People who run server rooms need to feed a full cabinet from one 16 A socket without giving up rack height. They also need to see how much of the supply is in use, at the cabinet and over the network. The product is a metered vertical rack PDU: an upright outlet strip at the back of the cabinet. The building's 16 A breaker protects the circuit.

The equipment runs day and night, so a failed meter must be replaceable while every outlet stays live. One person must be able to hang the strip.

Some cabinets have keyholes 622.3 mm apart, in 2 mm sheet, which pass a 12 mm head and take a 6.5 mm neck. Others have uprights with pairs of M6 screws, 29 mm apart, above and below the strip.

This is a middle-priced product. The maker builds power distribution gear, assembles by hand, and uses moulding tools that open straight, without side slides.

| Item | Target or limit |
|---|---|
| Supply | 230 V, 16 A continuous; 3 m cord, IEC 60309 plug, 2P+E |
| Outlets (IEC 60320) | 18 C13 at 10 A, 3 C19 at 16 A |
| Network | RJ45 |
| Space with fixings and cord entry, without cord | 1,150 high, 70 wide, 80 mm deep |
| Mass with cord and plug | 3.5 kg at most |
| Force to withdraw a plug | C13 10 to 50 N; C19 15 to 60 N |
| Pull on the cord | 100 N |
| Earth pin to any outlet or bare metal | 0.1 ohm at most |
| Surroundings | -5 to 45 °C, indoors, no fan |
| Touch | a 12 mm finger reaches nothing live, even with the meter out |
| Volume | 20,000 a year |

# The design

**What the brief asks of the structure**

The strip is a long, narrow beam that people push plugs into and pull plugs out of. The worst pull is 60 N at the lowest C19, which lies below the lower keyhole. Taken about the upper keyhole, the lower fixing carries 60 × 737 / 622 = 71 N. The cord adds 100 N along the strip. Electrically, 16 A may flow all the way to the far end. Replacing the meter live means that no load current may pass through it.

**One column of outlets, plugs lying across**

A C13 recess is 30.5 × 22.5 mm. With the long side across the strip and 1.5 mm walls between recesses, the outlets stand at 24 mm pitch. Turned by 90 degrees they need 32 mm, which adds 18 × 8 = 144 mm. The strip with its fixings drawn out would then be 1,166 mm high, over the 1,150 limit.

Two columns lying across need 65.5 mm for the cups, plus 15.6 mm for the housing's grooves and screw ports. That makes 81 mm, over the 70 allowed. Two columns of turned outlets would fit in about 65 mm, but they need six conductors instead of three. One column wins.

The C13 outlets come in six modules of three, the C19 outlets in three modules of one. From the bottom the column runs: C19 modules, C13 modules, meter, and a blank panel with three short fillers. The power board and the cord's terminals lie behind the meter and the panel.

**A profile that holds everything by its grooves**

A folded steel housing would need a way to fasten each module. An extruded aluminium 6063-T6 profile, 62 × 44.4 mm, has the fastenings in its section:

- front lips with 2.4 mm grooves for the 2 mm flanges of all 14 plates
- grooves for the power board
- four screw ports for the end caps
- a rear channel for the brackets

It is sawn to 897 mm, powder coated and then drilled. It also spreads the heat.

The plates butt on the bottom cap. A 3 mm gap under the top cap takes up tolerance and growth. A foam pad, 4 mm thick when free, fills the gap, and a rib of the cap laps behind the last filler.

**Three straight conductors instead of a wire to each outlet**

Wiring 21 outlets one by one means 63 hand-made connections. Instead, three tinned copper wires of 2.5 mm run 635 mm behind all the modules. At 16 A that is 16 / 4.91 = 3.3 A/mm². With all the load at the far end, line and neutral each lose 256 × 2.3 mΩ = 0.6 W.

A C13 contact strip of 0.7 mm phosphor bronze carries three clips and is soldered along 52 mm, so 18 strips serve 54 poles. In 0.6 mm stock a leaf would press with only about 5 N, and a plug would come out at 9 N, under the 10 N minimum. A 2 mm blade spreads the tips of the leaves to about 5.7 mm, and their pockets are 6 mm wide. Nine C19 contacts of 0.8 mm are threaded on the wires and soldered. Both are stamped and tinned.

The copper follows the C19 pockets at the bottom, and the top outlet is 550 mm above them. Glass-filled PBT outgrows copper by about 13 millionths per kelvin, so 45 K moves the top clips by 0.32 mm in their pockets. The pockets allow 0.55 mm either way. The 0.23 mm left must take the errors of moulding and jig, a sum still to be worked out. Unfilled PC-ABS would move about 1.4 mm and bind, so the modules are PBT-GF30 and only the caps, fillers, panel and meter parts are PC-ABS.

Polycarbonate covers snap over the back of each module. Their ribs keep the poles apart, and their saddles take the push of a plug. Everything moulded draws straight: the room under each hook opens through the floor of the outlet's recess.

**A meter that never carries the load**

The cord's line and neutral cores end in a feed-through terminal block on the power board. Its earth core ends on a stud in the housing, and a link leads from there to the block. From the block 4 mm² leads run to crimp splices on the three wires, the line lead through a current transformer. The block's own bars carry the 16 A, and the board only senses and supplies the meter.

The display, key, controller board and ports sit in a separate case, 39 × 88 mm, that plugs into a well in the front. One captive screw holds its upper end and a sprung catch the lower. Nine pins link it to the power board. Ground makes first at 6 mm of engagement, the supply at 5.2 and the signals at 4.4. A guard stands 2 mm past the longest pins and meets solid floor if the meter is upside down. The ends of the meter's back lean 4 degrees, so it does not wedge when one end comes out first.

**Two ways to hang it**

A steel bracket slides in each end of the rear channel. Pushed in, it carries a peg for the keyhole, with 3 mm of neck free behind the tongue for the 2 mm sheet. Drawn out, with the peg removed, its slotted tongue stands 60 mm past the cap for M6 screws. Two dog-point screws lock it in either place. Their dogs stand in holes of the back wall, and their shoulders bite the bare rims and earth the bracket.

**Bought parts**

The cord with its plug, PG11 gland, terminal block, current transformer, display, RJ45 jack, tactile switch, pin header and its socket, splices, lamp, foam pad, insert, screws, washers and earth hardware are bought.

**Order of assembly**

1. Solder the boards and build the meter.
2. Solder contacts to the three wires in a jig set to a butted row of the lot's modules, then crimp on the splices.
3. Lay modules and wires together, snap on the covers, and add the meter socket and power board.
4. Fit the earth stud and the insulating film, push the whole chain into the profile from below, and screw on the bottom cap.
5. Wire the cord through the top cap, slide in fillers and panel, and close the cap.
6. Plug in the meter, then fit brackets and pegs.
7. Calibrate, and test earth, insulation and every outlet.

**Check against the brief**

- Supply: met in ratings, with 2.5 mm² cores in the 3 m cord, a terminal block for 32 A and 3.3 A/mm² in the three wires. Warming at a continuous 16 A is to be tested.
- Outlets: met, 18 C13 and 3 C19.
- Network: met in connectors, two RJ45 ports; the electronics behind them aren't in the model yet, and have to be designed and then tested.
- Reading at the cabinet: not shown. The display is drawn, but it needs the same electronics.
- Height: met, 1,022 mm with both brackets drawn out.
- Width: met, 62 mm.
- Depth: met, 70.6 mm (20 in front to the port bezel, 44.4 of body, 6.2 of peg).
- Keyholes and M6 screws: met, with 12 mm heads, 6.5 mm necks and slots 29 mm apart.
- Hanging by one person: to be tried. The strip drops onto its pegs, but for bolting it must be held up, an estimated 2.7 kg, while the first screw goes in.
- Mass: to be weighed; the estimate is 2.7 kg with the full cord.
- C19 withdrawal: to be tested. An estimated 13 N a leaf, six leaves and friction of 0.3 give 23 N.
- C13 withdrawal: to be tested. Force grows with the cube of thickness, so the 0.7 mm stock gives an estimated 5 × (0.7 / 0.6)³ = 7.9 N a leaf. Six leaves and friction of 0.3 give 14 N.
- Cord pull: missed on the pegs, where an upward pull of 100 N lifts the strip off; to be tested when bolted. The two rear cap screws take the most, 28 N each; slip in the gland is the open point.
- Earth: to be tested on every unit. The cord core is 21 mΩ and the trunk 2.3 mΩ, before joints.
- Surroundings: to be tested at -5 and 45 °C. An estimated 6 W over 0.19 m² of surface warms the body by about 4 K; the contacts run hotter.
- Touch: to be tested. The openings in the meter's well are 6.3 and 9.3 mm wide, so a 12 mm finger does not pass. The jointed test finger has still to be tried.
- Live meter change: met by the layout for the plug-in case, since no load current passes the link. A fault on the power board still means switching off, so there the need is missed. Before release the board's supply and measuring circuits must move into the plug-in case, fed through contacts that a 12 mm finger can't reach. The current transformer and its burden resistor must stay on the board, so that pulling the case never opens the secondary under load; the room in the case and the insulation between mains and ports have to be checked.
- Price level: not costed.
- Volume: the profile, moulds and dies suit 20,000 a year; the soldering jig must be reset for each lot of modules.

One danger and one question to the buyer remain. On its pegs the strip is held down only by its weight, about 20 N without cord and plug, so an upward tug on the cord can lift it off; where that may happen it should be bolted. For cabinets with only keyholes, the upper bracket must get a spring catch that fills the keyhole's wide end above the peg and holds at least 100 − 20 = 80 N; how one person releases it has to be worked out. The model that follows has neither this catch nor the meter's electronics, and the product can't be released without both. And with no breaker of its own, one faulty load switches off all 21 outlets; the buyer has still to say whether groups of outlets need their own fuses.

design.py (build123d, millimetres) builds the pieces and their assembly, and ends with product, the parts list, where each made piece names the folder of its shop programs. Its other words: bodies: what moves as one, the first standing still; joins: how the copies of a body hold; joints: a tree, each at 0 in the pose drawn; after: joints that move first; stops: copies that meet at the end of a range; followers: pushed along until they touch; cables: drawn only; order: each copy with the way it comes from, and how far; show: about six seconds of the product at work; stands: false if it is held, hung or bolted down; mounted: what a wall, door or bench holds; comes_out: pulls right out; limbs: a latch, tab or flap that bends as part of its piece; yearly: how many are made in a year; spec: the ratings, loads, sizes and flows of such a product; tools: tool points with their payload. Part 1 of 2:

FILE: design.py
"""Metered vertical rack PDU: 230 V, 16 A, 18 C13 and 3 C19 outlets.

What slides into the body is drawn with x across, y along the body and z out of its face.
"""
from math import radians, tan

from build123d import *


DRAFT, ROOT_R = 0.5, 0.5
UP = (Align.CENTER, Align.CENTER, Align.MIN)
DOWN = (Align.CENTER, Align.CENTER, Align.MAX)

# Body and caps; depths count from the front
LENGTH, WIDTH, DEPTH, CORNER = 902, 62, 44.4, 1
WALL, MOUTH, PLAY = 1.6, 46.4, 0.2
RIB, BACK, BACK_T = 1.5, 40, 2
PORT_D, PORT_X, PORT_YS, PORT_WALL = 2.3, 26.4, (7, 34), 1.7
CHANNEL_W, CHANNEL_MOUTH, CHANNEL_LIP, LINER_SLOT = 54.6, 48, 1.3, 1.2
CAP_T, CAP_RIM, CAP_RIM_L, CAP_RIB = 2.5, 2, BACK - BACK_T - LINER_SLOT, 8
PAD, PAD_Y, TOP_RIM_Y = (42, 5, 4), 4.5, 7.3  # foam closes the stack and takes up its tolerance and growth
CAP_SCREW_D, CAP_SCREW_HEAD, CAP_SCREW_L = 2.9, 5.5, 13
BODY_L = LENGTH - 2 * CAP_T
LINER_W, LINER_L, LINER_T, FILM_R = 50, 843, 0.5, 2
STUD_Z, STUD_D, WASHER_T, LUG_T, NUT_H = 850, 4, 0.5, 0.8, 3.2  # earth bond: the cord's lug has a nut of its own

# The plate that every module has
FACE_W, FACE_T = MOUTH - 0.6, 2
FLANGE_W, FLANGE_T, PLATE_RIM, FILLER_DEEP, PANEL_T = 50, 2, 1.8, 6, 3
STEP = WALL + PLAY
FILLER_L, PANEL_L, SOCKET_L = 10, 120, 112
NAME_W, NAME_L, NAME_Y, NAME_T, NAME_SINK = 42, 83, 10, 0.5, 0.6

# Outlets: IEC 60320 sheet F (C13) and sheet J (C19). Outlines are width, height, corner radius, chamfer
C13 = dict(length=84.5, ys=(-24, 0, 24), core=(23, 15.8, 3, 5.5), recess=(30.5, 22.5, 5, 7), deep=18,
           apart=14, earth=4, slot=(2.4, 4.6), frame=(34.5, 75), pad=(42.5, 81, 0.6),
           pocket=(6, 5.6), pocket_x=0, corings=[(0, -4.2, 5, 4), (5.9, 3.4, 2.7, 2.7)], hooks=(-26, 22),
           saddles=(-24, 0, 24))
C19 = dict(length=41, ys=(0,), core=(28, 20, 3.5, 0), recess=(35.5, 27.5, 5, 0), deep=21,
           apart=13, earth=8, slot=(6.4, 2.4), frame=(42, 34.5), pad=None,
           pocket=(9.5, 6), pocket_x=0.9, corings=[(0, -4.4, 3, 7), (9.7, 4.4, 5, 7)], hooks=(0,),
           saddles=(-9, 0, 9))
C13_COUNT, C19_COUNT = 6, 3
THIN, FRAME_W, FRAME_SINK = 1.5, 1, 0.8
HOOK_W, HOOK_T, HOOK_WINDOW, BARB, BARB_L, BARB_PLAY = 7, 1.3, 1.5, 0.8, 2.8, 0.3
COVER_H, COVER_RIB, SADDLE_FORK = 10, 1.3, 2

# Contacts and trunks
FLARE, TIP = 35, 1.9
STRIP_T, STRIP_R, STRIP_BASE, STRIP_BEND, STRIP_LEAF, STRIP_TIP, STRIP_W, STRIP_WALL = 0.7, 1.2, 0.8, 96, 13.5, 1.7, 4.5, 3
CLIP_T, CLIP_R, CLIP_W, CLIP_EYE, CLIP_NECK, CLIP_LEAN, CLIP_LEAF = 0.8, 1.6, 5.5, 2.7, 8.8, 10, 8.7
SPINE_X, SPINE_W, SPINE_FROM, SPINE_TO = 5.45, 1, 3.75, 8.25
BUS = C19["deep"] + THIN
TRUNK_D, TRUNK_PITCH, TRUNK_FOOT = 2.5, 7, 14
TRUNK_XS, TRUNK_Y = [TRUNK_PITCH, -TRUNK_PITCH, 0], BUS + TRUNK_D / 2  # line, neutral, earth
SPLICE_D, SPLICE_L, SPLICE_Y, LEAD_D = 6.4, 26, -36, 4

# Meter; places count from its middle
METER_W, METER_L, METER_H, METER_R, METER_EDGE, METER_WALL, METER_Y = 39, 88, 19, 2.5, 1.2, 1.8, -5.5
EAR_Y, EAR_R, EAR_FOOT, EAR_H, EAR_RIB = 48.5, 4.2, 16, 6, 7
WINDOW, WINDOW_Y, LENS, LENS_R, LENS_T = (30, 16), 17.5, (34, 20), 1, 0.5
JACK, JACK_AT, JACK_PITCH = (14, 28, 16.5), (-5.5, -21), 14
BEZEL, BEZEL_T = (23.5, 37, 3), 1
LAMP_AT, LAMP_D = (10.8, -13), 3
KEY, KEY_AT, KEY_PROUD, KEY_FLANGE, KEY_TRAVEL = (9.2, 13.2, 2), (11.3, -32.5), 0.8, 1.2, 0.25
KEY_GAP, BOARD_PLAY = 0.1, 0.4  # the key's idle stroke; room round what stands on the board
TRAY_W, TRAY_L, TRAY_H, TRAY_LEAN, WELL_H = 37, 86, 16, 4, 16.5
CATCH_W, CATCH_SLIT, CATCH_BARB, CATCH_CREST = 8, 1, 0.7, -2.5
CATCH_Y = -TRAY_L / 2 - PLAY - CATCH_BARB
METER_SCREWS, BOSS_D, PILOT_D, CLEAR_D, HEAD_ROOM = [(0, 34), (10, -20.5)], 6, 2.4, 3.2, 6.2
SCREW_THREAD, SCREW_WAIST, SCREW_WELL, KEEPER, INSERT_D, INSERT_L = 4.5, 2.4, 5.5, (4.8, 2.3, 0.4), 4, 5
SCREW_NECK = EAR_H + SCREW_WELL

# Boards and their large parts
PCB_T, PCB_R, PIN_PITCH, PIN, PIN_HOLE, TAIL = 1.6, 1, 2.54, 0.64, 1, 3
CONTROL_W, CONTROL_L, CONTROL_Z = 34.4, 83.4, 1
CONTROL_TOP = CONTROL_Z + PCB_T
POWER_W, POWER_FROM, POWER_TO, POWER_Y, POWER_SCREWS = WIDTH - 2 * WALL - 0.6, 4, 154, 29, [(-16.5, 9), (16.5, 9)]
LINK_NETS = ["GND", "+3V3", "READY", "MISO", "MOSI", "SCK", "CS", "CAL", "GND"]
LINK_AT, LINK_N, LINK_H = (14.8, 27.5), len(LINK_NETS), 8.5
LINK_IN, LINK_LEAD = 4.4, {"GND": 1.6, "+3V3": 0.8}  # ground makes first, then the supply, the signals last
GUARD, GUARD_WALL, GUARD_END = (3.3, LINK_N * PIN_PITCH + 0.8), 1.2, POWER_Y - 0.5
TERMINAL, TERMINAL_Y, TERMINAL_PITCH, TERMINAL_SCREWS, TERMINAL_ENTRY, TERMINAL_HOLE = (30, 20, 18), 143, 10, 10, 7, 1.6
SENSOR, SENSOR_AT, SENSOR_BORE, SENSOR_AXIS, SENSOR_PITCH = (19, 9.5, 20), (10, 108), 7, 10.5, 12.5
DISPLAY, SWITCH_H, SWITCH_BODY = (33.5, 23, 4), 13, 3.5
LINK_PINS = [(LINK_AT[0], LINK_AT[1] + PIN_PITCH * (k - (LINK_N - 1) / 2)) for k in range(LINK_N)]
DISPLAY_PINS = [(PIN_PITCH * (k - 3.5), WINDOW_Y + 10) for k in range(8)] + [(x, WINDOW_Y - 10) for x in (-14, 14)]
JACK_PINS = [(JACK_AT[0] - 1.5 - PIN_PITCH * (k % 2), JACK_AT[1] + y + PIN_PITCH / 2 * (k - 3.5))
             for y in (JACK_PITCH / 2, -JACK_PITCH / 2) for k in range(8)]
LAMP_PINS = [(LAMP_AT[0] + s * PIN_PITCH / 2, LAMP_AT[1]) for s in (-1, 1)]
SWITCH_PINS = [(KEY_AT[0] + x, KEY_AT[1] + y) for x in (-2.25, 2.25) for y in (-3.25, 3.25)]
TERMINAL_XS = [TERMINAL_PITCH, -TERMINAL_PITCH, 0]
TERMINAL_PINS = [(x, TERMINAL_Y + s * TERMINAL_SCREWS / 2) for x in TERMINAL_XS for s in (-1, 1)]
SENSOR_PINS = [(SENSOR_AT[0] + s * SENSOR_PITCH / 2, SENSOR_AT[1]) for s in (1, -1)]

# Brackets (M6 slots), their lock screws (ISO 4028) and pegs (rack keyholes, 622.3 apart)
BRACKET_W, BRACKET_L, BRACKET_T, BRACKET_R, BRACKET_PEG = 54, 110, 2.5, 3, 15
TONGUE_W, SHOULDER_YS, JOGGLE_YS, JOGGLE = 47, (28, 36), (42, 50), CHANNEL_LIP + PLAY
SLOTS, SLOT_L, SLOT_Y = [(-14.5, 6.5), (0, 9), (14.5, 6.5)], 25, 76  # place and width
BRACKET_END = BRACKET_L - BRACKET_PEG
BRACKET_SIDE = [(BRACKET_W / 2, -BRACKET_PEG), (BRACKET_W / 2, SHOULDER_YS[0]), (TONGUE_W / 2, SHOULDER_YS[1]), (TONGUE_W / 2, BRACKET_END)]
LOCK_XS, LOCK_Y, LOCK_L, LOCK_DOG, LOCK_HOLE = (-19, 19), 10, 5, (2.5, 1.25), 2.8
PEG_M, PEG_THREAD, PEG_NECK, PEG_HEAD, PEG_HEX, PEG_EDGE = 4, 3.7, (6.5, 3.6), (12, 3), (3, 2.2), 0.5
PEG_WASHER, PEG_PITCH, PEG_OUT = (7.6, 4.1, 0.9), 622.3, 35
PEG_ZS = [(LENGTH + s * PEG_PITCH) / 2 for s in (1, -1)]
LOCK_ZS = [PEG_ZS[0] + LOCK_Y, PEG_ZS[1] - LOCK_Y, LENGTH - PEG_OUT + LOCK_Y, PEG_OUT - LOCK_Y]  # pushed in; drawn out for bolting
BRACKET_TAPS = [(0, 0)] + [(x, LOCK_Y) for x in LOCK_XS]

# Cord, PG11 gland and plug
CORD_D, CORE_D, CORD_Y, CORD_TOP = 9.5, 3, 22, 1000
GLAND_D, GLAND_HOLE, GLAND_AF, GLAND_H, GLAND_THREAD, LOCKNUT = 18.6, 18.8, 22, 25, 8, (24, 5)
SHEATH_END = LENGTH - GLAND_THREAD - 2
PLUG_X, PLUG_Z, PLUG_H, PLUG_BORE_END = -90, 668, 120, 80
SHROUD_D, SHROUD_L, PIN_CIRCLE, PLUG_PIN, PLUG_EARTH = 43.5, 37, 17.5, 5, 7  # IEC 60309, 16 A, 2P+E

# The stack, from below
C19_ZS = [CAP_T + CAP_RIM + C19["length"] * (k + 0.5) for k in range(C19_COUNT)]
C13_ZS = [C19_ZS[-1] + C19["length"] / 2 + C13["length"] * (k + 0.5) for k in range(C13_COUNT)]
SOCKET_Z = C13_ZS[-1] + (C13["length"] + SOCKET_L) / 2
PANEL_Z = SOCKET_Z + SOCKET_L / 2 + FILLER_L + PANEL_L / 2
FILLER_ZS = [PANEL_Z - (PANEL_L + FILLER_L) / 2] + [PANEL_Z + PANEL_L / 2 + FILLER_L * k for k in (0.5, 1.5)]
METER_Z = SOCKET_Z + METER_Y
TRUNK_L = METER_Z + SPLICE_Y - TRUNK_FOOT


def level(z):
    return Plane.XY.offset(z)


def roots(part, z, within=FACE_W / 2):
    """The edges on a floor at z, where walls grow from it."""
    return part.edges(Select.LAST).filter_by(lambda edge: abs(edge.center().Z - z) < 0.01 and abs(edge.center().X) < within)


def make_body():
    side, mouth, port_r = WIDTH / 2, MOUTH / 2, PORT_D / 2 + PORT_WALL
    groove, floor = STEP + FLANGE_T + PLAY, BACK - BACK_T
    with BuildPart() as body:
        with BuildSketch() as section:
            with Locations((0, DEPTH / 2)):
                RectangleRounded(WIDTH, DEPTH, CORNER)
            for width, y0, y1 in ((MOUTH, 0, floor), (WIDTH - 2 * WALL, WALL, floor),
                                  (CHANNEL_W, BACK, DEPTH - CHANNEL_LIP), (CHANNEL_MOUTH, BACK, DEPTH)):
                with Locations((0, (y0 + y1) / 2)):
                    Rectangle(width, y1 - y0, mode=Mode.SUBTRACT)
            # front port behind the module groove; rib and rear port beside the board groove
            for y0, y1 in ((groove, PORT_YS[0] + port_r), (POWER_Y - 0.3 - RIB, POWER_Y - 0.3),
                           (POWER_Y + PCB_T + 0.3, floor - LINER_SLOT)):
                with Locations((0, (y0 + y1) / 2)), GridLocations(side - WALL + mouth, 0, 2, 1):
                    Rectangle(side - WALL - mouth, y1 - y0)
            with Locations((0, floor - LINER_SLOT / 2)), GridLocations(WIDTH - 2 * WALL - 3.6, 0, 2, 1):
                Rectangle(3.6, LINER_SLOT)
            fillet([v for v in section.vertices() if abs(v.X) < side - CORNER - 0.1], 0.4)
            for y in PORT_YS:
                with Locations((0, y)):
                    with GridLocations(2 * PORT_X, 0, 2, 1):
                        Circle(PORT_D / 2, mode=Mode.SUBTRACT)
                    Rectangle(2 * PORT_X, PORT_D * 0.6, mode=Mode.SUBTRACT)
        extrude(amount=BODY_L)
        with BuildSketch(Plane.XZ.offset(-BACK)):
            with Locations((0, STUD_Z - CAP_T)):
                Circle(STUD_D / 2)
            with Locations(*[(x, z - CAP_T) for x in LOCK_XS for z in LOCK_ZS]):
                Circle(LOCK_HOLE / 2)
        extrude(amount=BACK_T, mode=Mode.SUBTRACT)
    return body.part


def cap(rim_y):
    with BuildPart() as part:
        with BuildSketch(), Locations((0, BACK / 2)):
            RectangleRounded(WIDTH, BACK, CORNER)
        extrude(amount=-CAP_T)
        chamfer(part.edges().group_by(Axis.Z)[-1], 0.3)
        with BuildSketch(level(-CAP_T)), Locations((0, (rim_y + CAP_RIM_L) / 2)):
            Rectangle(FACE_W, CAP_RIM_L - rim_y)
            RectangleRounded(FACE_W - 2 * THIN, CAP_RIM_L - rim_y - 2 * THIN, 1, mode=Mode.SUBTRACT)
        extrude(amount=-CAP_RIM)
        fillet([edge for edge in roots(part, -CAP_T, FACE_W / 2 - 1) if edge.center().Y > rim_y + 1], ROOT_R)
        with Locations(*[(s * PORT_X, y) for s in (-1, 1) for y in PORT_YS]):
            CounterSinkHole(CLEAR_D / 2, CAP_SCREW_HEAD / 2, counter_sink_angle=90)
    return part.part


def make_bottom_cap():
    """The stack of modules stands on its rim."""
    return cap(0)


def make_top_cap():
    with BuildPart() as part:
        add(cap(TOP_RIM_Y))
        with BuildSketch(level(-CAP_T)), Locations((0, CORD_Y)):  # ribs carry the cord's pull and hold the locknut
            with GridLocations(0, LOCKNUT[0] + 2 * PLAY + THIN, 1, 2):
                Rectangle(FACE_W, THIN)
        extrude(amount=-CAP_RIB, taper=DRAFT)
        with Locations((0, CORD_Y)):
            Hole(GLAND_HOLE / 2)
    return part.part


def make_liner():
    with BuildPart() as liner:
        with BuildSketch():
            RectangleRounded(LINER_W, LINER_L, FILM_R)
        extrude(amount=LINER_T)
    return liner.part


def plate(length, wall=FACE_T):
    """A face between the body's lips, with a flange in the groove on each side."""
    with BuildPart() as part:
        with BuildSketch(level(-STEP - FLANGE_T)):
            RectangleRounded(FLANGE_W, length, 1)
        extrude(amount=STEP + FLANGE_T, taper=2 * DRAFT)
        with GridLocations(FACE_W + FLANGE_W, 0, 2, 1):
            Box(FLANGE_W, length, STEP, align=DOWN, mode=Mode.SUBTRACT)
            with Locations((0, -length / 2, -STEP), (0, length / 2, -STEP)):  # the flanges' lead-in
                Box(FLANGE_W, 1, 1, rotation=(45, 0, 0), mode=Mode.SUBTRACT)
        chamfer(part.edges().group_by(Axis.Z)[-1], 0.5)
        with BuildSketch(level(-wall)):
            RectangleRounded(FACE_W - 2 * PLATE_RIM, length - 2 * PLATE_RIM, 1)
        extrude(amount=-STEP - FLANGE_T, mode=Mode.SUBTRACT)
        fillet(roots(part, -wall), ROOT_R)
    return part.part


def make_filler():
    with BuildPart() as filler:
        add(plate(FILLER_L))
        with BuildSketch(level(-STEP - FLANGE_T)), GridLocations(0, FILLER_L - PLATE_RIM, 1, 2):  # ribs
            Rectangle(FACE_W, PLATE_RIM - PLAY)
        extrude(amount=STEP + FLANGE_T - FILLER_DEEP, taper=DRAFT)
    return filler.part


def make_blank_panel():
    with BuildPart() as panel:
        add(plate(PANEL_L, PANEL_T))
        with BuildSketch(), Locations((0, NAME_Y)):
            RectangleRounded(NAME_W + 0.6, NAME_L + 0.6, FILM_R + 0.3)
        extrude(amount=-NAME_SINK, mode=Mode.SUBTRACT)
    return panel.part


def make_name_plate():
    with BuildPart() as name:
        with BuildSketch():
            RectangleRounded(NAME_W, NAME_L, FILM_R)
        extrude(amount=NAME_T)
    return name.part


def make_lens():
    with BuildPart() as lens:
        with BuildSketch():
            RectangleRounded(*LENS, LENS_R)
        extrude(amount=LENS_T)
    return lens.part


def outline(width, height, radius, cut, grow=0):
    """An outlet's core or recess; the chamfers on the earth side key the plug."""
    with BuildSketch(mode=Mode.PRIVATE) as shape:
        Rectangle(width + 2 * grow, height + 2 * grow)
        fillet(shape.vertices().group_by(Axis.Y)[0] if cut else shape.vertices(), radius + grow)
        if cut:
            chamfer(shape.vertices().group_by(Axis.Y)[-1], cut + grow * 0.6)
            fillet([v for v in shape.vertices() if v.Y > 0], 1.5 + grow)
    return shape.sketch


def poles(kind, y=0):
    """Line, neutral and earth of one outlet."""
    x, off = kind["apart"] / 2, kind["earth"] / 2
    return [(x, y - off), (-x, y - off), (0, y + off)]


def seats(kind):
    """The contacts of one outlet, each over its trunk; the neutral one is turned about."""
    return [Location((x, y), (0, 0, turn)) for x, (_, y), turn in zip(TRUNK_XS, poles(kind), (0, 180, 0))]


def hook_x(kind):
    return kind["recess"][0] / 2 - 0.3


def hook_windows(kind):
    """The room under each barb, which opens through the floor of the recess."""
    with BuildPart(mode=Mode.PRIVATE) as windows:
        with BuildSketch(level(ROOT_R - kind["deep"])):
            with Locations(*[(s * (hook_x(kind) - HOOK_WINDOW / 2), y) for s in (-1, 1) for y in kind["hooks"]]):
                Rectangle(HOOK_WINDOW, HOOK_W + 0.4)
        extrude(amount=-ROOT_R - THIN - COVER_H - BARB_PLAY, taper=DRAFT)
    return windows.part


def outlet_module(kind):
    top, back = kind["pad"][2] if kind["pad"] else 0, -kind["deep"] - THIN
    outlets = [(0, y) for y in kind["ys"]]
    with BuildPart() as module:
        add(plate(kind["length"]))
        if top:
            with BuildSketch():
                RectangleRounded(*kind["pad"][:2], 1.5)
            extrude(amount=top, taper=30)
        with BuildSketch(level(top)):  # the line between frame and outlets
            Rectangle(*(size + FRAME_W for size in kind["frame"]))
            Rectangle(*(size - FRAME_W for size in kind["frame"]), mode=Mode.SUBTRACT)
        extrude(amount=-FRAME_SINK, mode=Mode.SUBTRACT)
        for at in outlets:  # cups
            with BuildSketch(level(-FACE_T)), Locations(at):
                add(outline(*kind["recess"], THIN))
            extrude(amount=back + FACE_T, taper=DRAFT)
        with BuildSketch(level(top)), Locations(*outlets):
            add(outline(*kind["recess"]))
        extrude(amount=-kind["deep"] - top, taper=DRAFT, mode=Mode.SUBTRACT)
        fillet(roots(module, -kind["deep"]), ROOT_R)
        with BuildSketch(level(-kind["deep"])), Locations(*outlets):
            add(outline(*kind["core"], 0.08))
        extrude(amount=kind["deep"] + top, taper=DRAFT)
        fillet(roots(module, -kind["deep"]), ROOT_R)
        with BuildSketch(level(top - FACE_T)), Locations(*outlets):  # contact pockets and corings
            with Locations(*seats(kind)), Locations((kind["pocket_x"], 0)):
                RectangleRounded(*kind["pocket"], 0.5)
            for x, y, width, height in kind["corings"]:
                with Locations((x, y), (-x, y)):
                    RectangleRounded(width, height, 1)
        extrude(amount=back + FACE_T - top, taper=-DRAFT, mode=Mode.SUBTRACT)
        with BuildSketch(level(top)), Locations(*outlets), Locations(*poles(kind)):
            Rectangle(*kind["slot"])
        extrude(amount=-FACE_T, mode=Mode.SUBTRACT)
        for y in kind["hooks"]:  # hooks for the cover
            with BuildSketch(Plane.XZ.offset(-y)):
                x, catch = hook_x(kind), back - COVER_H - BARB_PLAY
                Polygon((x - BARB, back), (x - BARB, catch - 0.5), (x + 0.3, catch - BARB_L),
                        (x + HOOK_T - 0.2, catch - BARB_L), (x + HOOK_T, back), align=None)
                mirror(about=Plane.YZ)
            extrude(amount=HOOK_W / 2, both=True)
        add(hook_windows(kind), mode=Mode.SUBTRACT)
    return module.part


def make_c13_module():
    return outlet_module(C13)


def make_c19_module():
    return outlet_module(C19)

def cover(kind):
    """A duct for each trunk; its rim lies on the module's back at z = 0."""
    half, length = hook_x(kind) - 0.15, kind["length"] - 2 * PLAY
    floor, saddle = THIN - COVER_H, kind["deep"] + THIN - BUS - TRUNK_D
    lean = -floor * tan(radians(DRAFT))
    with BuildPart() as part:
        with Locations((0, 0, -COVER_H)):
            Box(2 * half, length, THIN, align=UP)
        with BuildSketch(level(floor)):
            with GridLocations(TRUNK_PITCH, 0, 2, 1):
                Rectangle(COVER_RIB, length)
            with GridLocations(2 * half - COVER_RIB, 0, 2, 1):
                Rectangle(COVER_RIB, length)
        extrude(amount=-floor, taper=DRAFT)
        fillet(roots(part, floor, half - 1).filter_by(Axis.Y), ROOT_R)
        with BuildSketch(level(floor)), Locations(*[(0, y) for y in kind["saddles"]]):  # saddles take the plug's push
            Rectangle(2 * half - COVER_RIB, THIN)
        extrude(amount=saddle + SADDLE_FORK - floor, taper=DRAFT)
        with BuildSketch(Plane.XZ), Locations((0, saddle + SADDLE_FORK / 2)), GridLocations(TRUNK_PITCH, 0, 3, 1):  # forks centre the contacts
            Trapezoid(TRUNK_D + 0.6, SADDLE_FORK, 82, rotation=180)
        extrude(amount=length / 2, both=True, mode=Mode.SUBTRACT)
        with BuildSketch(), Locations(*[(0, y) for y in kind["hooks"]]):  # tabs locate it in the hooks' windows
            with GridLocations(2 * half - COVER_RIB, 0, 2, 1):
                Rectangle(COVER_RIB - 2 * lean, HOOK_W)
        extrude(amount=THIN, taper=DRAFT)
    return part.part


def make_c13_cover():
    return cover(C13)


def make_c19_cover():
    return cover(C19)


def leaf(start, heading, radius, bend, length, tip=TIP):
    """A leaf's middle line: its root, the straight that leans to the throat, and the flare that takes the plug's blade of 2."""
    with BuildLine(mode=Mode.PRIVATE) as line:
        root = JernArc(start, heading, radius, bend)
        lean = PolarLine(root @ 1, length, direction=root % 1)
        throat = JernArc(lean @ 1, lean % 1, radius, -FLARE)
        PolarLine(throat @ 1, tip, direction=throat % 1)
    return line.line

def make_c13_strip():
    """Its back lies under the trunk; the edges of its channel bear on the module and stand the leaves upright."""
    ys = C13["ys"]
    with BuildPart() as strip:
        with BuildSketch(Plane.XZ):
            with BuildLine():
                foot = Line((0, STRIP_T / 2), (STRIP_BASE / 2, STRIP_T / 2))
                add(leaf(foot @ 1, foot % 1, STRIP_R + STRIP_T / 2, STRIP_BEND, STRIP_LEAF, STRIP_TIP))
            trace(line_width=STRIP_T)
            mirror(about=Plane.YZ)
        extrude(amount=ys[-1] + STRIP_W / 2, both=True)
        with BuildSketch(Plane.YZ), Locations(*[((a + b) / 2, STRIP_WALL + STRIP_LEAF) for a, b in zip(ys, ys[1:])]):
            RectangleRounded(ys[1] - ys[0] - STRIP_W, 2 * STRIP_LEAF, 0.4)
        extrude(amount=TRUNK_PITCH, both=True, mode=Mode.SUBTRACT)
    return strip.part


def make_c19_contact():
    """A spine ties the two leaves and carries their spring force; the trunk is threaded through an eye in each tail."""
    radius = CLIP_R + CLIP_T / 2
    side, spine = SPINE_W / 2 + radius, SPINE_X - CLIP_T / 2
    with BuildPart() as contact:
        with BuildSketch(Plane.YZ):
            with BuildLine():
                tail = Line((side, -CLIP_W / 2), (side, CLIP_NECK))
                add(leaf(tail @ 1, tail % 1, radius, CLIP_LEAN, CLIP_LEAF))
            trace(line_width=CLIP_T)
            mirror(about=Plane.YZ)
        extrude(amount=CLIP_W / 2, both=True)
        with BuildSketch(level(SPINE_FROM)):
            with BuildLine():
                FilletPolyline((0, side), (spine, side), (spine, -side), (0, -side), radius=radius)
            trace(line_width=CLIP_T)
        extrude(amount=SPINE_TO - SPINE_FROM)
        Cylinder(CLIP_EYE / 2, 4 * side, rotation=(90, 0, 0), mode=Mode.SUBTRACT)
    return contact.part


def make_trunk():
    with BuildPart() as trunk:
        Cylinder(TRUNK_D / 2, TRUNK_L, align=UP)
    return trunk.part


def well():
    """The room that the meter's back takes in its socket."""
    with BuildPart(mode=Mode.PRIVATE) as room:
        with BuildSketch():
            RectangleRounded(TRAY_W + 2 * PLAY, TRAY_L + 2 * PLAY, METER_R)
        extrude(amount=-WELL_H, taper=DRAFT)
    return room.part


def catch_window():
    """Opens the well's lower end behind the face, whose edge the meter's catch takes."""
    with BuildPart(mode=Mode.PRIVATE) as window:
        with BuildSketch(level(-FACE_T)), Locations((0, CATCH_Y)):
            Rectangle(CATCH_W + 1, 2 * THIN)
        extrude(amount=FACE_T - WELL_H - THIN, taper=-DRAFT)
    return window.part


def make_meter_socket():
    back, ribs_from = -WELL_H - THIN, SPLICE_Y + SPLICE_L / 2 + 3
    mouth_w, mouth_l = (size + 2 * GUARD_WALL + 0.6 for size in GUARD)
    with BuildPart() as socket:
        with Locations((0, -METER_Y)):
            add(plate(SOCKET_L))
        with BuildSketch(level(-FACE_T)):  # the well and all behind it
            RectangleRounded(TRAY_W + 2 * (PLAY + THIN), TRAY_L + 2 * (PLAY + THIN), METER_R + THIN)
        extrude(amount=back + FACE_T, taper=DRAFT)
        with BuildSketch(level(-FACE_T)), Locations((0, EAR_Y)):
            Circle(INSERT_D + 0.3)
        extrude(amount=-SCREW_WELL - INSERT_L - 1, taper=DRAFT)
        add(well(), mode=Mode.SUBTRACT)
        fillet(roots(socket, -WELL_H), ROOT_R)
        add(catch_window(), mode=Mode.SUBTRACT)
        with BuildSketch(), Locations((0, EAR_Y)):  # the captive screw's thread draws back into this bore
            Circle(KEEPER[0] / 2 + BOARD_PLAY)
        extrude(amount=-SCREW_WELL, taper=DRAFT, mode=Mode.SUBTRACT)
        with BuildSketch(level(-SCREW_WELL)), Locations((0, EAR_Y)):
            Circle(INSERT_D / 2)
        extrude(amount=-INSERT_L - 1, taper=DRAFT, mode=Mode.SUBTRACT)
        with BuildSketch(level(back)), Locations((0, (ribs_from + TRAY_L / 2) / 2)):  # ribs guide the leads past the link
            with GridLocations(TRUNK_PITCH, 0, 4, 1):
                Rectangle(COVER_RIB, TRAY_L / 2 - ribs_from)
        extrude(amount=-back - BUS - TRUNK_D - 1, taper=DRAFT)
        with BuildSketch(level(back)), Locations(*POWER_SCREWS):
            Circle(BOSS_D / 2)
        extrude(amount=-POWER_Y - back, taper=DRAFT)
        with BuildSketch(level(-POWER_Y)), Locations(*POWER_SCREWS):
            Circle(PILOT_D / 2)
        extrude(amount=POWER_Y + back, taper=DRAFT, mode=Mode.SUBTRACT)
        with BuildSketch(Plane.YZ.offset(LINK_AT[0])), Locations((LINK_AT[1], -WELL_H - THIN / 2)):  # a funnel for the link's guard
            Trapezoid(mouth_l + 2, THIN, 50, rotation=180)
            Rectangle(mouth_l, THIN)
        extrude(amount=mouth_w / 2, both=True, mode=Mode.SUBTRACT)
    return socket.part


def make_meter_case():
    inside, edge = METER_H - FACE_T, METER_L / 2 - 1
    with BuildPart() as case:
        with BuildSketch():
            RectangleRounded(METER_W, METER_L, METER_R)
        extrude(amount=METER_H, taper=2 * DRAFT)
        fillet(case.edges().group_by(Axis.Z)[-1], METER_EDGE)
        with BuildSketch() as ear:
            Polygon((-EAR_FOOT / 2, edge), (EAR_FOOT / 2, edge), (0, EAR_Y + 2 * EAR_R), align=None)
            fillet(ear.vertices().sort_by(Axis.Y)[-1], EAR_R)
        extrude(amount=EAR_H, taper=2 * DRAFT)
        with BuildSketch():
            RectangleRounded(METER_W - 2 * METER_WALL, METER_L - 2 * METER_WALL, 1)
        extrude(amount=inside, taper=2 * DRAFT, mode=Mode.SUBTRACT)
        with BuildSketch(level(inside)), Locations(*METER_SCREWS):
            Circle(BOSS_D / 2)
        extrude(amount=CONTROL_TOP - inside, taper=DRAFT)
        with BuildSketch(level(inside)), Locations((0, edge - EAR_RIB / 2)):  # ribs tie the ear's wall to the face
            with GridLocations(EAR_FOOT / 2, 0, 2, 1):
                Rectangle(COVER_RIB, EAR_RIB)
        extrude(amount=CONTROL_TOP + BOARD_PLAY - inside, taper=DRAFT)
        with BuildSketch(level(CONTROL_TOP)), Locations(*METER_SCREWS):
            Circle(PILOT_D / 2)
        extrude(amount=inside - CONTROL_TOP, taper=DRAFT, mode=Mode.SUBTRACT)
        with BuildSketch(), Locations((0, METER_L / 2 + 0.7)):  # coring
            SlotOverall(9, 1.8)
        extrude(amount=EAR_H - FACE_T, taper=DRAFT, mode=Mode.SUBTRACT)
        with Locations((0, EAR_Y, EAR_H)):
            Hole(CLEAR_D / 2, EAR_H)
        with BuildSketch(level(inside)):
            with Locations((0, WINDOW_Y)):
                Rectangle(*WINDOW)
            with Locations(JACK_AT):
                RectangleRounded(JACK[0] + 2 * (BOARD_PLAY + THIN), JACK[1] + 2 * (BOARD_PLAY + THIN), 1)
            with Locations(KEY_AT):
                RectangleRounded(KEY[0] + 2 * PLAY, KEY[1] + 2 * PLAY, KEY[2] + PLAY)
            with Locations(LAMP_AT):
                Circle(LAMP_D / 2 + PLAY)
        extrude(amount=FACE_T, mode=Mode.SUBTRACT)
        with BuildSketch(level(METER_H)), Locations((0, WINDOW_Y)):
            RectangleRounded(LENS[0] + PLAY, LENS[1] + PLAY, LENS_R)
        extrude(amount=-LENS_T, mode=Mode.SUBTRACT)
    return case.part


def tray(wall=0):
    """The meter's back, or the room in it; its ends lean in so far that it can't wedge in the well."""
    high = TRAY_H - wall
    with BuildPart(mode=Mode.PRIVATE) as shape:
        for plane, size, lean, mode in ((Plane.XZ, TRAY_W, DRAFT, Mode.ADD), (Plane.YZ, TRAY_L, TRAY_LEAN, Mode.INTERSECT)):
            with BuildSketch(plane), Locations((0, -high / 2)):
                Trapezoid(size - 2 * wall, high, 90 - lean, rotation=180)
            extrude(amount=TRAY_L, both=True, mode=mode)
        fillet(shape.edges().group_by(Axis.Z)[1], METER_R - PLAY - wall)
    return shape.part


def catch_slits():
    """They free an arm in the lower end of the meter's back."""
    high = TRAY_H - THIN
    with BuildPart(mode=Mode.PRIVATE) as slits:
        with BuildSketch(Plane.XZ.offset(TRAY_L / 2)):
            with Locations((0, -high / 2)), GridLocations(CATCH_W + CATCH_SLIT, 0, 2, 1):
                Trapezoid(CATCH_SLIT + 0.3, high, 90 - DRAFT, rotation=180)
            Rectangle(CATCH_W, 0.5, align=(Align.CENTER, Align.MAX))
        extrude(amount=-2 * THIN)
    return slits.part


def make_meter_back():
    with BuildPart() as back:
        add(tray())
        chamfer(back.edges().group_by(Axis.Z)[0], 0.6)
        add(tray(THIN), mode=Mode.SUBTRACT)
        add(catch_slits(), mode=Mode.SUBTRACT)
        with BuildSketch(Plane.YZ), Locations((CATCH_Y, CATCH_CREST)):  # the barb holds the end far from the screw; a firm pull frees it
            Polygon((0, 0), (THIN, -2.6), (THIN, 1), align=None)
        extrude(amount=CATCH_W / 2 - 1, both=True)
        with BuildSketch(level(THIN - TRAY_H)), Locations(*METER_SCREWS):
            Circle(HEAD_ROOM / 2 + COVER_RIB)
        extrude(amount=TRAY_H - THIN + CONTROL_Z, taper=DRAFT)
        with BuildSketch(level(-TRAY_H)), Locations(*METER_SCREWS):
            Circle(HEAD_ROOM / 2)
        extrude(amount=TRAY_H - THIN + CONTROL_Z, taper=DRAFT, mode=Mode.SUBTRACT)
        with Locations(*METER_SCREWS):
            Hole(CLEAR_D / 2)
        with BuildSketch(level(-TRAY_H)), Locations(LINK_AT):  # the guard stands past the pins, and stops a meter that is upside down
            RectangleRounded(*(size + 2 * GUARD_WALL for size in GUARD), 0.5)
            Rectangle(*GUARD, mode=Mode.SUBTRACT)
        extrude(amount=TRAY_H - GUARD_END, taper=DRAFT)
        chamfer(back.faces().sort_by(Axis.Z)[0].inner_wires()[0].edges(), 0.4)
        with BuildSketch(level(-TRAY_H)), Locations(LINK_AT):
            Rectangle(1.4, LINK_N * PIN_PITCH)
        extrude(amount=THIN, mode=Mode.SUBTRACT)
    return back.part


def make_port_bezel():
    hole = (JACK[0] + 2 * BOARD_PLAY, JACK[1] + 2 * BOARD_PLAY)
    with BuildPart() as bezel:
        with BuildSketch():
            RectangleRounded(*BEZEL)
        extrude(amount=BEZEL_T, taper=3)
        fillet(bezel.edges().group_by(Axis.Z)[-1], BEZEL_T / 2)
        with BuildSketch():  # collar
            RectangleRounded(hole[0] + 2 * THIN - PLAY, hole[1] + 2 * THIN - PLAY, 1)
        extrude(amount=-FACE_T)
        with BuildSketch(level(-FACE_T)):
            Rectangle(*hole)
        extrude(amount=FACE_T + BEZEL_T, mode=Mode.SUBTRACT)
    return bezel.part


def make_key():
    """z = 0 is the inside of the meter's face, which stops the flange."""
    reach = METER_H - FACE_T - CONTROL_TOP - SWITCH_H - KEY_GAP
    with BuildPart() as key:
        with BuildSketch():
            RectangleRounded(*KEY)
        extrude(amount=FACE_T + KEY_PROUD)
        fillet(key.edges().group_by(Axis.Z)[-1], 0.5)
        with BuildSketch():  # flange, coring and stem
            RectangleRounded(KEY[0], KEY[1] + 2 * KEY_FLANGE, KEY[2])
        extrude(amount=-KEY_FLANGE)
        with BuildSketch(level(-KEY_FLANGE)):
            RectangleRounded(KEY[0] - 2.4, KEY[1] - 2.4, 1)
        extrude(amount=KEY_FLANGE + 1, mode=Mode.SUBTRACT)
        with Locations((0, 0, 1)):
            Cylinder(1.2, 1 + reach, align=DOWN)
    return key.part


def make_controller_board():
    with BuildPart() as board:
        with BuildSketch():
            RectangleRounded(CONTROL_W, CONTROL_L, PCB_R)
            with Locations(*METER_SCREWS):
                Circle(CLEAR_D / 2, mode=Mode.SUBTRACT)
            with Locations(*LINK_PINS, *DISPLAY_PINS, *JACK_PINS, *LAMP_PINS, *SWITCH_PINS):
                Circle(PIN_HOLE / 2, mode=Mode.SUBTRACT)
        extrude(amount=PCB_T)
    return board.part


def make_power_board():
    with BuildPart() as board:
        with BuildSketch():
            with Locations((0, (POWER_FROM + POWER_TO) / 2)):
                RectangleRounded(POWER_W, POWER_TO - POWER_FROM, PCB_R)
            for places, d in ((POWER_SCREWS, CLEAR_D), (LINK_PINS, PIN_HOLE), (TERMINAL_PINS, TERMINAL_HOLE), (SENSOR_PINS, PIN_HOLE)):
                with Locations(*places):
                    Circle(d / 2, mode=Mode.SUBTRACT)
        extrude(amount=PCB_T)
    return board.part


def make_bracket():
    """Its wide end runs in the body's channel; the tongue steps out between the lips to lie flat on an upright."""
    with BuildPart() as bracket:
        with BuildSketch(Plane.YZ.shift_origin((0, 0, BRACKET_T / 2))):
            with BuildLine():
                FilletPolyline((-BRACKET_PEG, 0), (JOGGLE_YS[0], 0), (JOGGLE_YS[1], JOGGLE), (BRACKET_END, JOGGLE), radius=1.5 * BRACKET_T)
            trace(line_width=BRACKET_T)
        extrude(amount=BRACKET_W, both=True)
        with BuildSketch() as plan:
            Polygon(*BRACKET_SIDE, *[(-x, y) for x, y in reversed(BRACKET_SIDE)], align=None)
            fillet(plan.vertices(), BRACKET_R)
            for x, width in SLOTS:
                with Locations((x, SLOT_Y)):
                    SlotOverall(SLOT_L, width, rotation=90, mode=Mode.SUBTRACT)
        extrude(amount=2 * BRACKET_T, mode=Mode.INTERSECT)
        with Locations(*BRACKET_TAPS):
            Hole(PEG_M / 2)
    return bracket.part


def make_peg():
    """Hangs in a keyhole; its washer lies below the body's back. It is taken out for bolting."""
    neck_top = PEG_THREAD + PEG_NECK[1]
    with BuildPart() as peg:
        Cylinder(PEG_M / 2, PEG_THREAD, align=UP)
        with Locations((0, 0, PEG_THREAD)):
            Cylinder(PEG_NECK[0] / 2, PEG_NECK[1], align=UP)
        with Locations((0, 0, neck_top)):
            Cylinder(PEG_HEAD[0] / 2, PEG_HEAD[1], align=UP)
        chamfer(peg.edges().filter_by(GeomType.CIRCLE).group_by(SortBy.RADIUS)[-1], PEG_EDGE)
        with BuildSketch(level(neck_top + PEG_HEAD[1])):
            RegularPolygon(PEG_HEX[0] / 2, 6, major_radius=False)
        extrude(amount=-PEG_HEX[1], mode=Mode.SUBTRACT)
    return peg.part


# Bought parts. Those on a board stand on its top at z = 0, each at its place


def pins(places, z0, z1, side=PIN):
    with BuildPart(mode=Mode.PRIVATE) as part:
        with BuildSketch(level(z0)), Locations(*places):
            Rectangle(side, side)
        extrude(amount=z1 - z0)
    return part.part


def make_display():
    """It stands on the spacers of its pins."""
    top = METER_H - FACE_T - CONTROL_TOP - BOARD_PLAY
    with BuildPart() as display:
        with Locations((0, WINDOW_Y, top)):
            Box(*DISPLAY, align=DOWN)
            Box(WINDOW[0] - 2 * BOARD_PLAY, WINDOW[1] - 2 * BOARD_PLAY, FACE_T - LENS_T, align=UP)
        add(pins(DISPLAY_PINS, 0, top - DISPLAY[2], PIN_PITCH))
        add(pins(DISPLAY_PINS, -TAIL, 0))
    return display.part


def make_jack():
    """Two RJ45 ports, 11.9 x 6.8 with latch slots of 6.3 and 4.06; the catch ends 2.4 behind the face."""
    with BuildPart() as jack:
        with Locations(JACK_AT):
            Box(*JACK, align=UP)
            with Locations((-4.6, 0, JACK[2])), GridLocations(0, JACK_PITCH, 1, 2):
                for high, wide, z in ((6.8, 11.9, 0), (8.4, 6.3, 0), (10.4, 4.06, 0), (10.4, 6.3, 2.4)):
                    with Locations((0, 0, -z)):
                        Box(high, wide, 11.3 - z, align=(Align.MIN, Align.CENTER, Align.MAX), mode=Mode.SUBTRACT)
                with Locations((10, 0)), GridLocations(0, 9.5, 1, 2):  # link lamps
                    Box(2, 2.6, 0.3, align=DOWN, mode=Mode.SUBTRACT)
        add(pins(JACK_PINS, -TAIL, 0, 0.45))
    return jack.part


def make_lamp():
    top = METER_H - CONTROL_TOP + 0.5
    with BuildPart() as lamp:
        with Locations(LAMP_AT):
            Cylinder(LAMP_D / 2, top, align=UP)
            fillet(lamp.edges().sort_by(Axis.Z)[-1], 1.4)
            Cylinder(2.2, top - 4.5, align=UP)
        add(pins(LAMP_PINS, -TAIL, 0, 0.5))
    return lamp.part


def make_switch_body():
    with BuildPart() as switch:
        with Locations(KEY_AT):
            Box(6, 6, SWITCH_BODY, align=UP)
            with Locations((0, 0, SWITCH_BODY)):
                Hole(1.85, 0.8 + KEY_TRAVEL)
        add(pins(SWITCH_PINS, -TAIL, 1.3))
    return switch.part


def make_switch_button():
    with BuildPart() as button:
        with Locations((*KEY_AT, SWITCH_H)):
            Cylinder(1.75, SWITCH_H - SWITCH_BODY + 0.8, align=DOWN)
    return button.part


def make_link_header():
    """Hangs under the controller board, whose underside is z = 0."""
    tip = -CONTROL_Z - POWER_Y + LINK_H - LINK_IN
    with BuildPart() as header:
        for at, net in zip(LINK_PINS, LINK_NETS):
            add(pins([at], tip - LINK_LEAD.get(net, 0), TAIL))
        chamfer(header.edges().filter_by(lambda edge: edge.center().Z < tip + 0.1), 0.2)
        with Locations((*LINK_AT, 0), (*LINK_AT, -CONTROL_Z - TRAY_H + THIN + PIN_PITCH + PLAY)):
            Box(PIN_PITCH, LINK_N * PIN_PITCH, PIN_PITCH, align=DOWN)
    return header.part


def make_link_socket():
    with BuildPart() as socket:
        with Locations(LINK_AT):
            Box(PIN_PITCH, LINK_N * PIN_PITCH, LINK_H, align=UP)
        add(pins(LINK_PINS, LINK_H - LINK_IN - LINK_LEAD["GND"] - 0.5, LINK_H, 0.9), mode=Mode.SUBTRACT)
        with BuildSketch(level(LINK_H)), Locations(*LINK_PINS):  # funnels
            Rectangle(2, 2)
        extrude(amount=-1, taper=30, mode=Mode.SUBTRACT)
        add(pins(LINK_PINS, -TAIL, 0, 0.6))
    return socket.part


def make_terminal_block():
    """Each pole's own bar carries the 16 A from clamp to clamp; the pins feed only the meter."""
    with BuildPart() as block:
        with Locations((0, TERMINAL_Y)):
            Box(*TERMINAL, align=UP)
        with Locations(*TERMINAL_PINS):
            with Locations((0, 0, TERMINAL[2])):
                Hole(2.6, 4)
        with Locations((0, TERMINAL_Y, TERMINAL_ENTRY)), GridLocations(TERMINAL_PITCH, TERMINAL[1], 3, 2):
            Box(4.5, TERMINAL[1] - 3, 4.5, mode=Mode.SUBTRACT)
        add(pins(TERMINAL_PINS, -TAIL, 0, 1))
    return block.part


def make_current_sensor():
    with BuildPart() as sensor:
        with Locations(SENSOR_AT):
            Box(*SENSOR, align=UP)
        fillet(sensor.edges().filter_by(Axis.Y).group_by(Axis.Z)[-1], 9)
        with Locations((*SENSOR_AT, SENSOR_AXIS)):
            Cylinder(SENSOR_BORE / 2, SENSOR[1], rotation=(90, 0, 0), mode=Mode.SUBTRACT)
        add(pins(SENSOR_PINS, -TAIL, 0))
    return sensor.part

def make_splice():
    """As crimped: the trunk from below, a lead from above."""
    with BuildPart() as splice:
        Cylinder(SPLICE_D / 2, SPLICE_L)
        Cylinder(TRUNK_D / 2, SPLICE_L, align=DOWN, mode=Mode.SUBTRACT)
        with Locations((0, 0, 1)):
            Cylinder(LEAD_D / 2, SPLICE_L, align=UP, mode=Mode.SUBTRACT)
    return splice.part


def make_stack_pad():
    """At its free thickness."""
    with BuildPart() as pad:
        Box(*PAD, align=DOWN)
    return pad.part


def make_lock_screw():
    """Its dog stands in a hole of the body's back; its shoulder bites the bare rim, and jacks the bracket against the lips."""
    r, (dog_d, dog_l) = PEG_M / 2, LOCK_DOG
    with BuildPart() as screw:
        with BuildSketch(Plane.XZ):
            Polygon((0, 0), (dog_d / 2, 0), (dog_d / 2, dog_l), (r, dog_l + r - dog_d / 2), (r, LOCK_L), (0, LOCK_L), align=None)
        revolve(axis=Axis.Z)
        with BuildSketch(level(LOCK_L)):
            RegularPolygon(1, 6, major_radius=False)
        extrude(amount=-1.5, mode=Mode.SUBTRACT)
    return screw.part


def screw_head(d, h):
    """A pan head with a cross recess, standing on z = 0."""
    with BuildPart(mode=Mode.PRIVATE) as head:
        Cylinder(d / 2, h, align=UP)
        fillet(head.edges().sort_by(Axis.Z)[-1], h / 2)
        add(cross_recess(h), mode=Mode.SUBTRACT)
    return head.part


def cross_recess(top):
    with BuildPart(mode=Mode.PRIVATE) as recess:
        with Locations((0, 0, top)):
            Box(3, 0.7, 1.2, align=DOWN)
            Box(0.7, 3, 1.2, align=DOWN)
    return recess.part


def make_cap_screw():
    with BuildPart() as screw:
        with BuildSketch(Plane.XZ):
            r, head = CAP_SCREW_D / 2, CAP_SCREW_HEAD / 2
            Polygon((0, 0), (0, -CAP_SCREW_L), (r, 2 - CAP_SCREW_L), (r, r - head), (head, 0), align=None)
        revolve(axis=Axis.Z)
        add(cross_recess(0), mode=Mode.SUBTRACT)
    return screw.part

def make_board_screw():
    with BuildPart() as screw:
        with BuildSketch(Plane.XZ):
            Polygon((0, 0), (0, -9.5), (0.3, -9.5), (1.45, -7.2), (1.45, 0), align=None)
        revolve(axis=Axis.Z)
        add(screw_head(5.5, 2.4))
    return screw.part


def make_captive_screw():
    with BuildPart() as screw:
        add(screw_head(5.5, 2.2))
        Cylinder(SCREW_WAIST / 2, SCREW_NECK, align=DOWN)
        with Locations((0, 0, -SCREW_NECK)):
            Cylinder(1.5, SCREW_THREAD, align=DOWN)
    return screw.part


def ring(outer, bore, height, align=UP):
    with BuildPart(mode=Mode.PRIVATE) as part:
        Cylinder(outer / 2, height, align=align)
        Hole(bore / 2)
    return part.part


def hexagon(across, z, height, bore):
    with BuildPart(mode=Mode.PRIVATE) as part:
        with Locations((0, 0, z)):
            Cylinder(0.578 * across, height, align=UP)
        chamfer(part.edges().filter_by(GeomType.CIRCLE), 0.06 * across)
        with BuildSketch(level(z)):
            RegularPolygon(across / 2, 6, major_radius=False)
        extrude(amount=height, mode=Mode.INTERSECT)
        Hole(bore / 2)
    return part.part


def make_keeper():
    return ring(*KEEPER)


def make_insert():
    return ring(INSERT_D, 3, INSERT_L, DOWN)


def make_earth_stud():
    with BuildPart() as stud:
        Cylinder(STUD_D / 2, 12, align=UP)
        chamfer(stud.edges().sort_by(Axis.Z)[-1], 0.45)
    return stud.part


def make_toothed_washer():  # drawn without its teeth
    return ring(8, 4.3, WASHER_T)


def make_spring_washer():  # drawn flat and without its split
    return ring(*PEG_WASHER)


def make_earth_nut():
    return hexagon(7, 0, NUT_H, STUD_D)


def make_ring_lug():
    with BuildPart() as lug:
        with BuildSketch():
            Circle(4.25)
            Rectangle(7.6, 3.4, align=(Align.MIN, Align.CENTER))
            Circle(2.15, mode=Mode.SUBTRACT)
        extrude(amount=LUG_T)
        with BuildSketch(Plane.YZ.offset(7)), Locations((0, 2)):
            Circle(2)
            Circle(1.2, mode=Mode.SUBTRACT)
        extrude(amount=4.8)
    return lug.part


def make_gland_body():
    with BuildPart() as gland:
        add(hexagon(GLAND_AF, 0, 5.5, 1))
        with Locations((0, 0, -GLAND_THREAD)):
            Cylinder(GLAND_D / 2, GLAND_THREAD + 16.5, align=UP)
        with Locations((0, 0, 16.5)):
            CounterBoreHole(5.4, 7.1, 10.5)
    return gland.part


def make_gland_seal():
    with BuildPart() as seal:
        with BuildSketch(Plane.XZ):
            grip = CORD_D / 2 - 0.6  # squeezed into the sheath
            Polygon((grip, 6), (7.1, 6), (7.1, 17.5), (5.7, 23), (grip, 23), align=None)
        revolve(axis=Axis.Z)
    return seal.part


def make_gland_nut():
    with BuildPart() as nut:
        with Locations((0, 0, 8)):
            Cylinder(GLAND_AF / 2 - 0.6, GLAND_H - 8, align=UP)
        fillet(nut.edges().sort_by(Axis.Z)[-1], 4.5)
        add(hexagon(GLAND_AF, 7.5, 11.5, 1))
        with BuildSketch(Plane.XZ):
            Polygon((0, 7), (GLAND_D / 2, 7), (GLAND_D / 2, 16.7), (7.1, 17.5), (5.7, 23), (5.7, GLAND_H), (0, GLAND_H), align=None)
        revolve(axis=Axis.Z, mode=Mode.SUBTRACT)
    return nut.part


def make_gland_locknut():
    return hexagon(LOCKNUT[0], -CAP_T - LOCKNUT[1], LOCKNUT[1], GLAND_D)


def make_plug_body():
    r = SHROUD_D / 2
    with BuildPart() as plug:
        with BuildSketch(Plane.XZ):
            with BuildLine():
                Polyline((19.6, 86), (23.5, 89), (23.5, 92), (19.5, 98), (16, 98), (16, 114), (CORD_D / 2, 114), (CORD_D / 2, PLUG_BORE_END),
                         (0, PLUG_BORE_END), (0, SHROUD_L), (r - 2.7, SHROUD_L), (r - 2.7, 0), (r, 0), (r, 10), (r - 0.4, 10.5),
                         (r - 0.4, 31), (27, 31), (28.2, 33), (27, 35), (22.5, 38))
                ThreePointArc((22.5, 38), (21.8, 62), (19.6, 86))
            make_face()
        revolve(axis=Axis.Z)
        with BuildSketch(Plane.YZ):  # the lug for the socket's lid
            Polygon((-21, 56), (-27, 60), (-27, 63), (-21, 63), align=None)
        extrude(amount=2.5, both=True)
        with Locations((-1, -r - 1, 44)):  # latch window
            Box(10, 5, 12, mode=Mode.SUBTRACT)
        with Locations((-1, 2 - r, 43)):
            Box(7, 4, 10)
        with Locations((0, r, 0)):  # key
            Cylinder(2.5, 10, align=UP)
    return plug.part


def make_plug_nut():
    with BuildPart() as nut:
        add(hexagon(44, 98, 6, 1))
        with Locations((0, 0, 104)):
            Cylinder(20, PLUG_H - 104, align=UP)
            with PolarLocations(18.5, 6):
                Box(5, 5, PLUG_H - 105, align=UP)
        with Locations((0, 0, 98)):
            Cylinder(16, 16, align=UP, mode=Mode.SUBTRACT)
        Cylinder(14.5, PLUG_H, align=UP, mode=Mode.SUBTRACT)
    return nut.part


def make_cord():  # the loop of its 3 m is drawn short
    with BuildPart() as cord:
        with BuildLine(Plane.XZ):
            Line((0, SHEATH_END), (0, CORD_TOP))
            CenterArc((PLUG_X / 2, CORD_TOP), -PLUG_X / 2, 0, 180)
            Line((PLUG_X, CORD_TOP), (PLUG_X, PLUG_Z + PLUG_BORE_END))
        with BuildSketch(level(SHEATH_END)):
            Circle(CORD_D / 2)
        sweep()
    return cord.part


def plug_pin(d, length):
    with BuildPart(mode=Mode.PRIVATE) as pin:
        with Locations((0, 0, SHROUD_L)):
            Cylinder(d / 2, length, align=DOWN)
        fillet(pin.edges().sort_by(Axis.Z)[0], d / 3)
    return pin.part


def make_plug_pin():
    return plug_pin(PLUG_PIN, 27.5)


def make_plug_earth_pin():
    return plug_pin(PLUG_EARTH, 36)


def facing(z, depth=0):
    """The place of a piece whose own z looks out of the front."""
    return Location((0, depth, z), (90, 0, 0))


METER = facing(METER_Z)
CONTROL = METER * Pos(0, 0, CONTROL_TOP)
POWER = facing(METER_Z, depth=POWER_Y)
EARTH = facing(STUD_Z, depth=BACK - BACK_T)
BONDS = [EARTH, EARTH * Pos(0, 0, WASHER_T + LUG_T + NUT_H)]
LUGS = [place * Pos(0, 0, WASHER_T) * Rot(0, 0, turn) for place, turn in zip(BONDS, (115, 55))]
GLAND = Pos(0, CORD_Y, LENGTH)
PLUG = Pos(PLUG_X, CORD_Y, PLUG_Z) * Rot(0, 0, 10)
ENDS = [Pos(0, 0, LENGTH), Rot(0, 180, 0)]
BRACKETS = [Location((0, DEPTH - CHANNEL_LIP - BRACKET_T, z), (-90, 0, turn)) for z, turn in zip(PEG_ZS, (180, 0))]
PEGS = [place * Pos(0, 0, BRACKET_T) for place in BRACKETS]
LOCK_TIP = BACK - LOCK_DOG[1] - (LOCK_HOLE - LOCK_DOG[0]) / 2
LOCKS = [Location((x, LOCK_TIP, z), (-90, 0, 0)) for z in LOCK_ZS[:2] for x in LOCK_XS]
SPLICES = [Pos(x, TRUNK_Y, METER_Z + SPLICE_Y) for x in TRUNK_XS]

if __name__ == "__main__":
    c13_module, c13_cover, c13_strip = make_c13_module(), make_c13_cover(), make_c13_strip()
    c19_module, c19_cover, c19_contact = make_c19_module(), make_c19_cover(), make_c19_contact()
    filler, trunk, bracket, peg = make_filler(), make_trunk(), make_bracket(), make_peg()
    cap_screw, board_screw, washer = make_cap_screw(), make_board_screw(), make_toothed_washer()
    lug, nut, spring_washer, pole_pin = make_ring_lug(), make_earth_nut(), make_spring_washer(), make_plug_pin()
    splice, lock_screw = make_splice(), make_lock_screw()
    assembly = Compound(children=[
        Pos(0, 0, CAP_T) * make_body(),  # Body-1
        ENDS[0] * make_top_cap(),  # Top cap-1
        ENDS[0] * Pos(0, PAD_Y, -CAP_T) * make_stack_pad(),  # Stack pad-1
        ENDS[1] * make_bottom_cap(),  # Bottom cap-1
        *[end * Pos(s * PORT_X, y) * cap_screw for end in ENDS for y in PORT_YS for s in (-1, 1)],  # Cap screw
        facing(CAP_T + LINER_L / 2, depth=BACK - BACK_T) * make_liner(),  # Liner-1
        *[facing(z) * filler for z in FILLER_ZS],  # Filler
        facing(PANEL_Z) * make_blank_panel(),  # Blank panel-1
        facing(PANEL_Z + NAME_Y, depth=NAME_SINK) * make_name_plate(),  # Name plate-1
        *[facing(z) * c13_module for z in C13_ZS],  # C13 module
        *[facing(z, depth=BUS) * seat * c13_strip for z in C13_ZS for seat in seats(C13)],  # C13 contact strip
        *[facing(z, depth=C13["deep"] + THIN) * c13_cover for z in C13_ZS],  # C13 cover
        *[facing(z) * c19_module for z in C19_ZS],  # C19 module
        *[facing(z, depth=TRUNK_Y) * seat * c19_contact for z in C19_ZS for seat in seats(C19)],  # C19 contact
        *[facing(z, depth=BUS) * c19_cover for z in C19_ZS],  # C19 cover
        *[Pos(x, TRUNK_Y, TRUNK_FOOT) * trunk for x in TRUNK_XS],  # Trunk
        *[place * splice for place in SPLICES],  # Splice
        METER * make_meter_socket(),  # Meter socket-1
        METER * Pos(0, EAR_Y, -SCREW_WELL) * make_insert(),  # Insert-1
        POWER * Pos(0, 0, -PCB_T) * make_power_board(),  # Power board-1
        POWER * make_link_socket(),  # Link socket-1
        POWER * make_terminal_block(),  # Terminal block-1
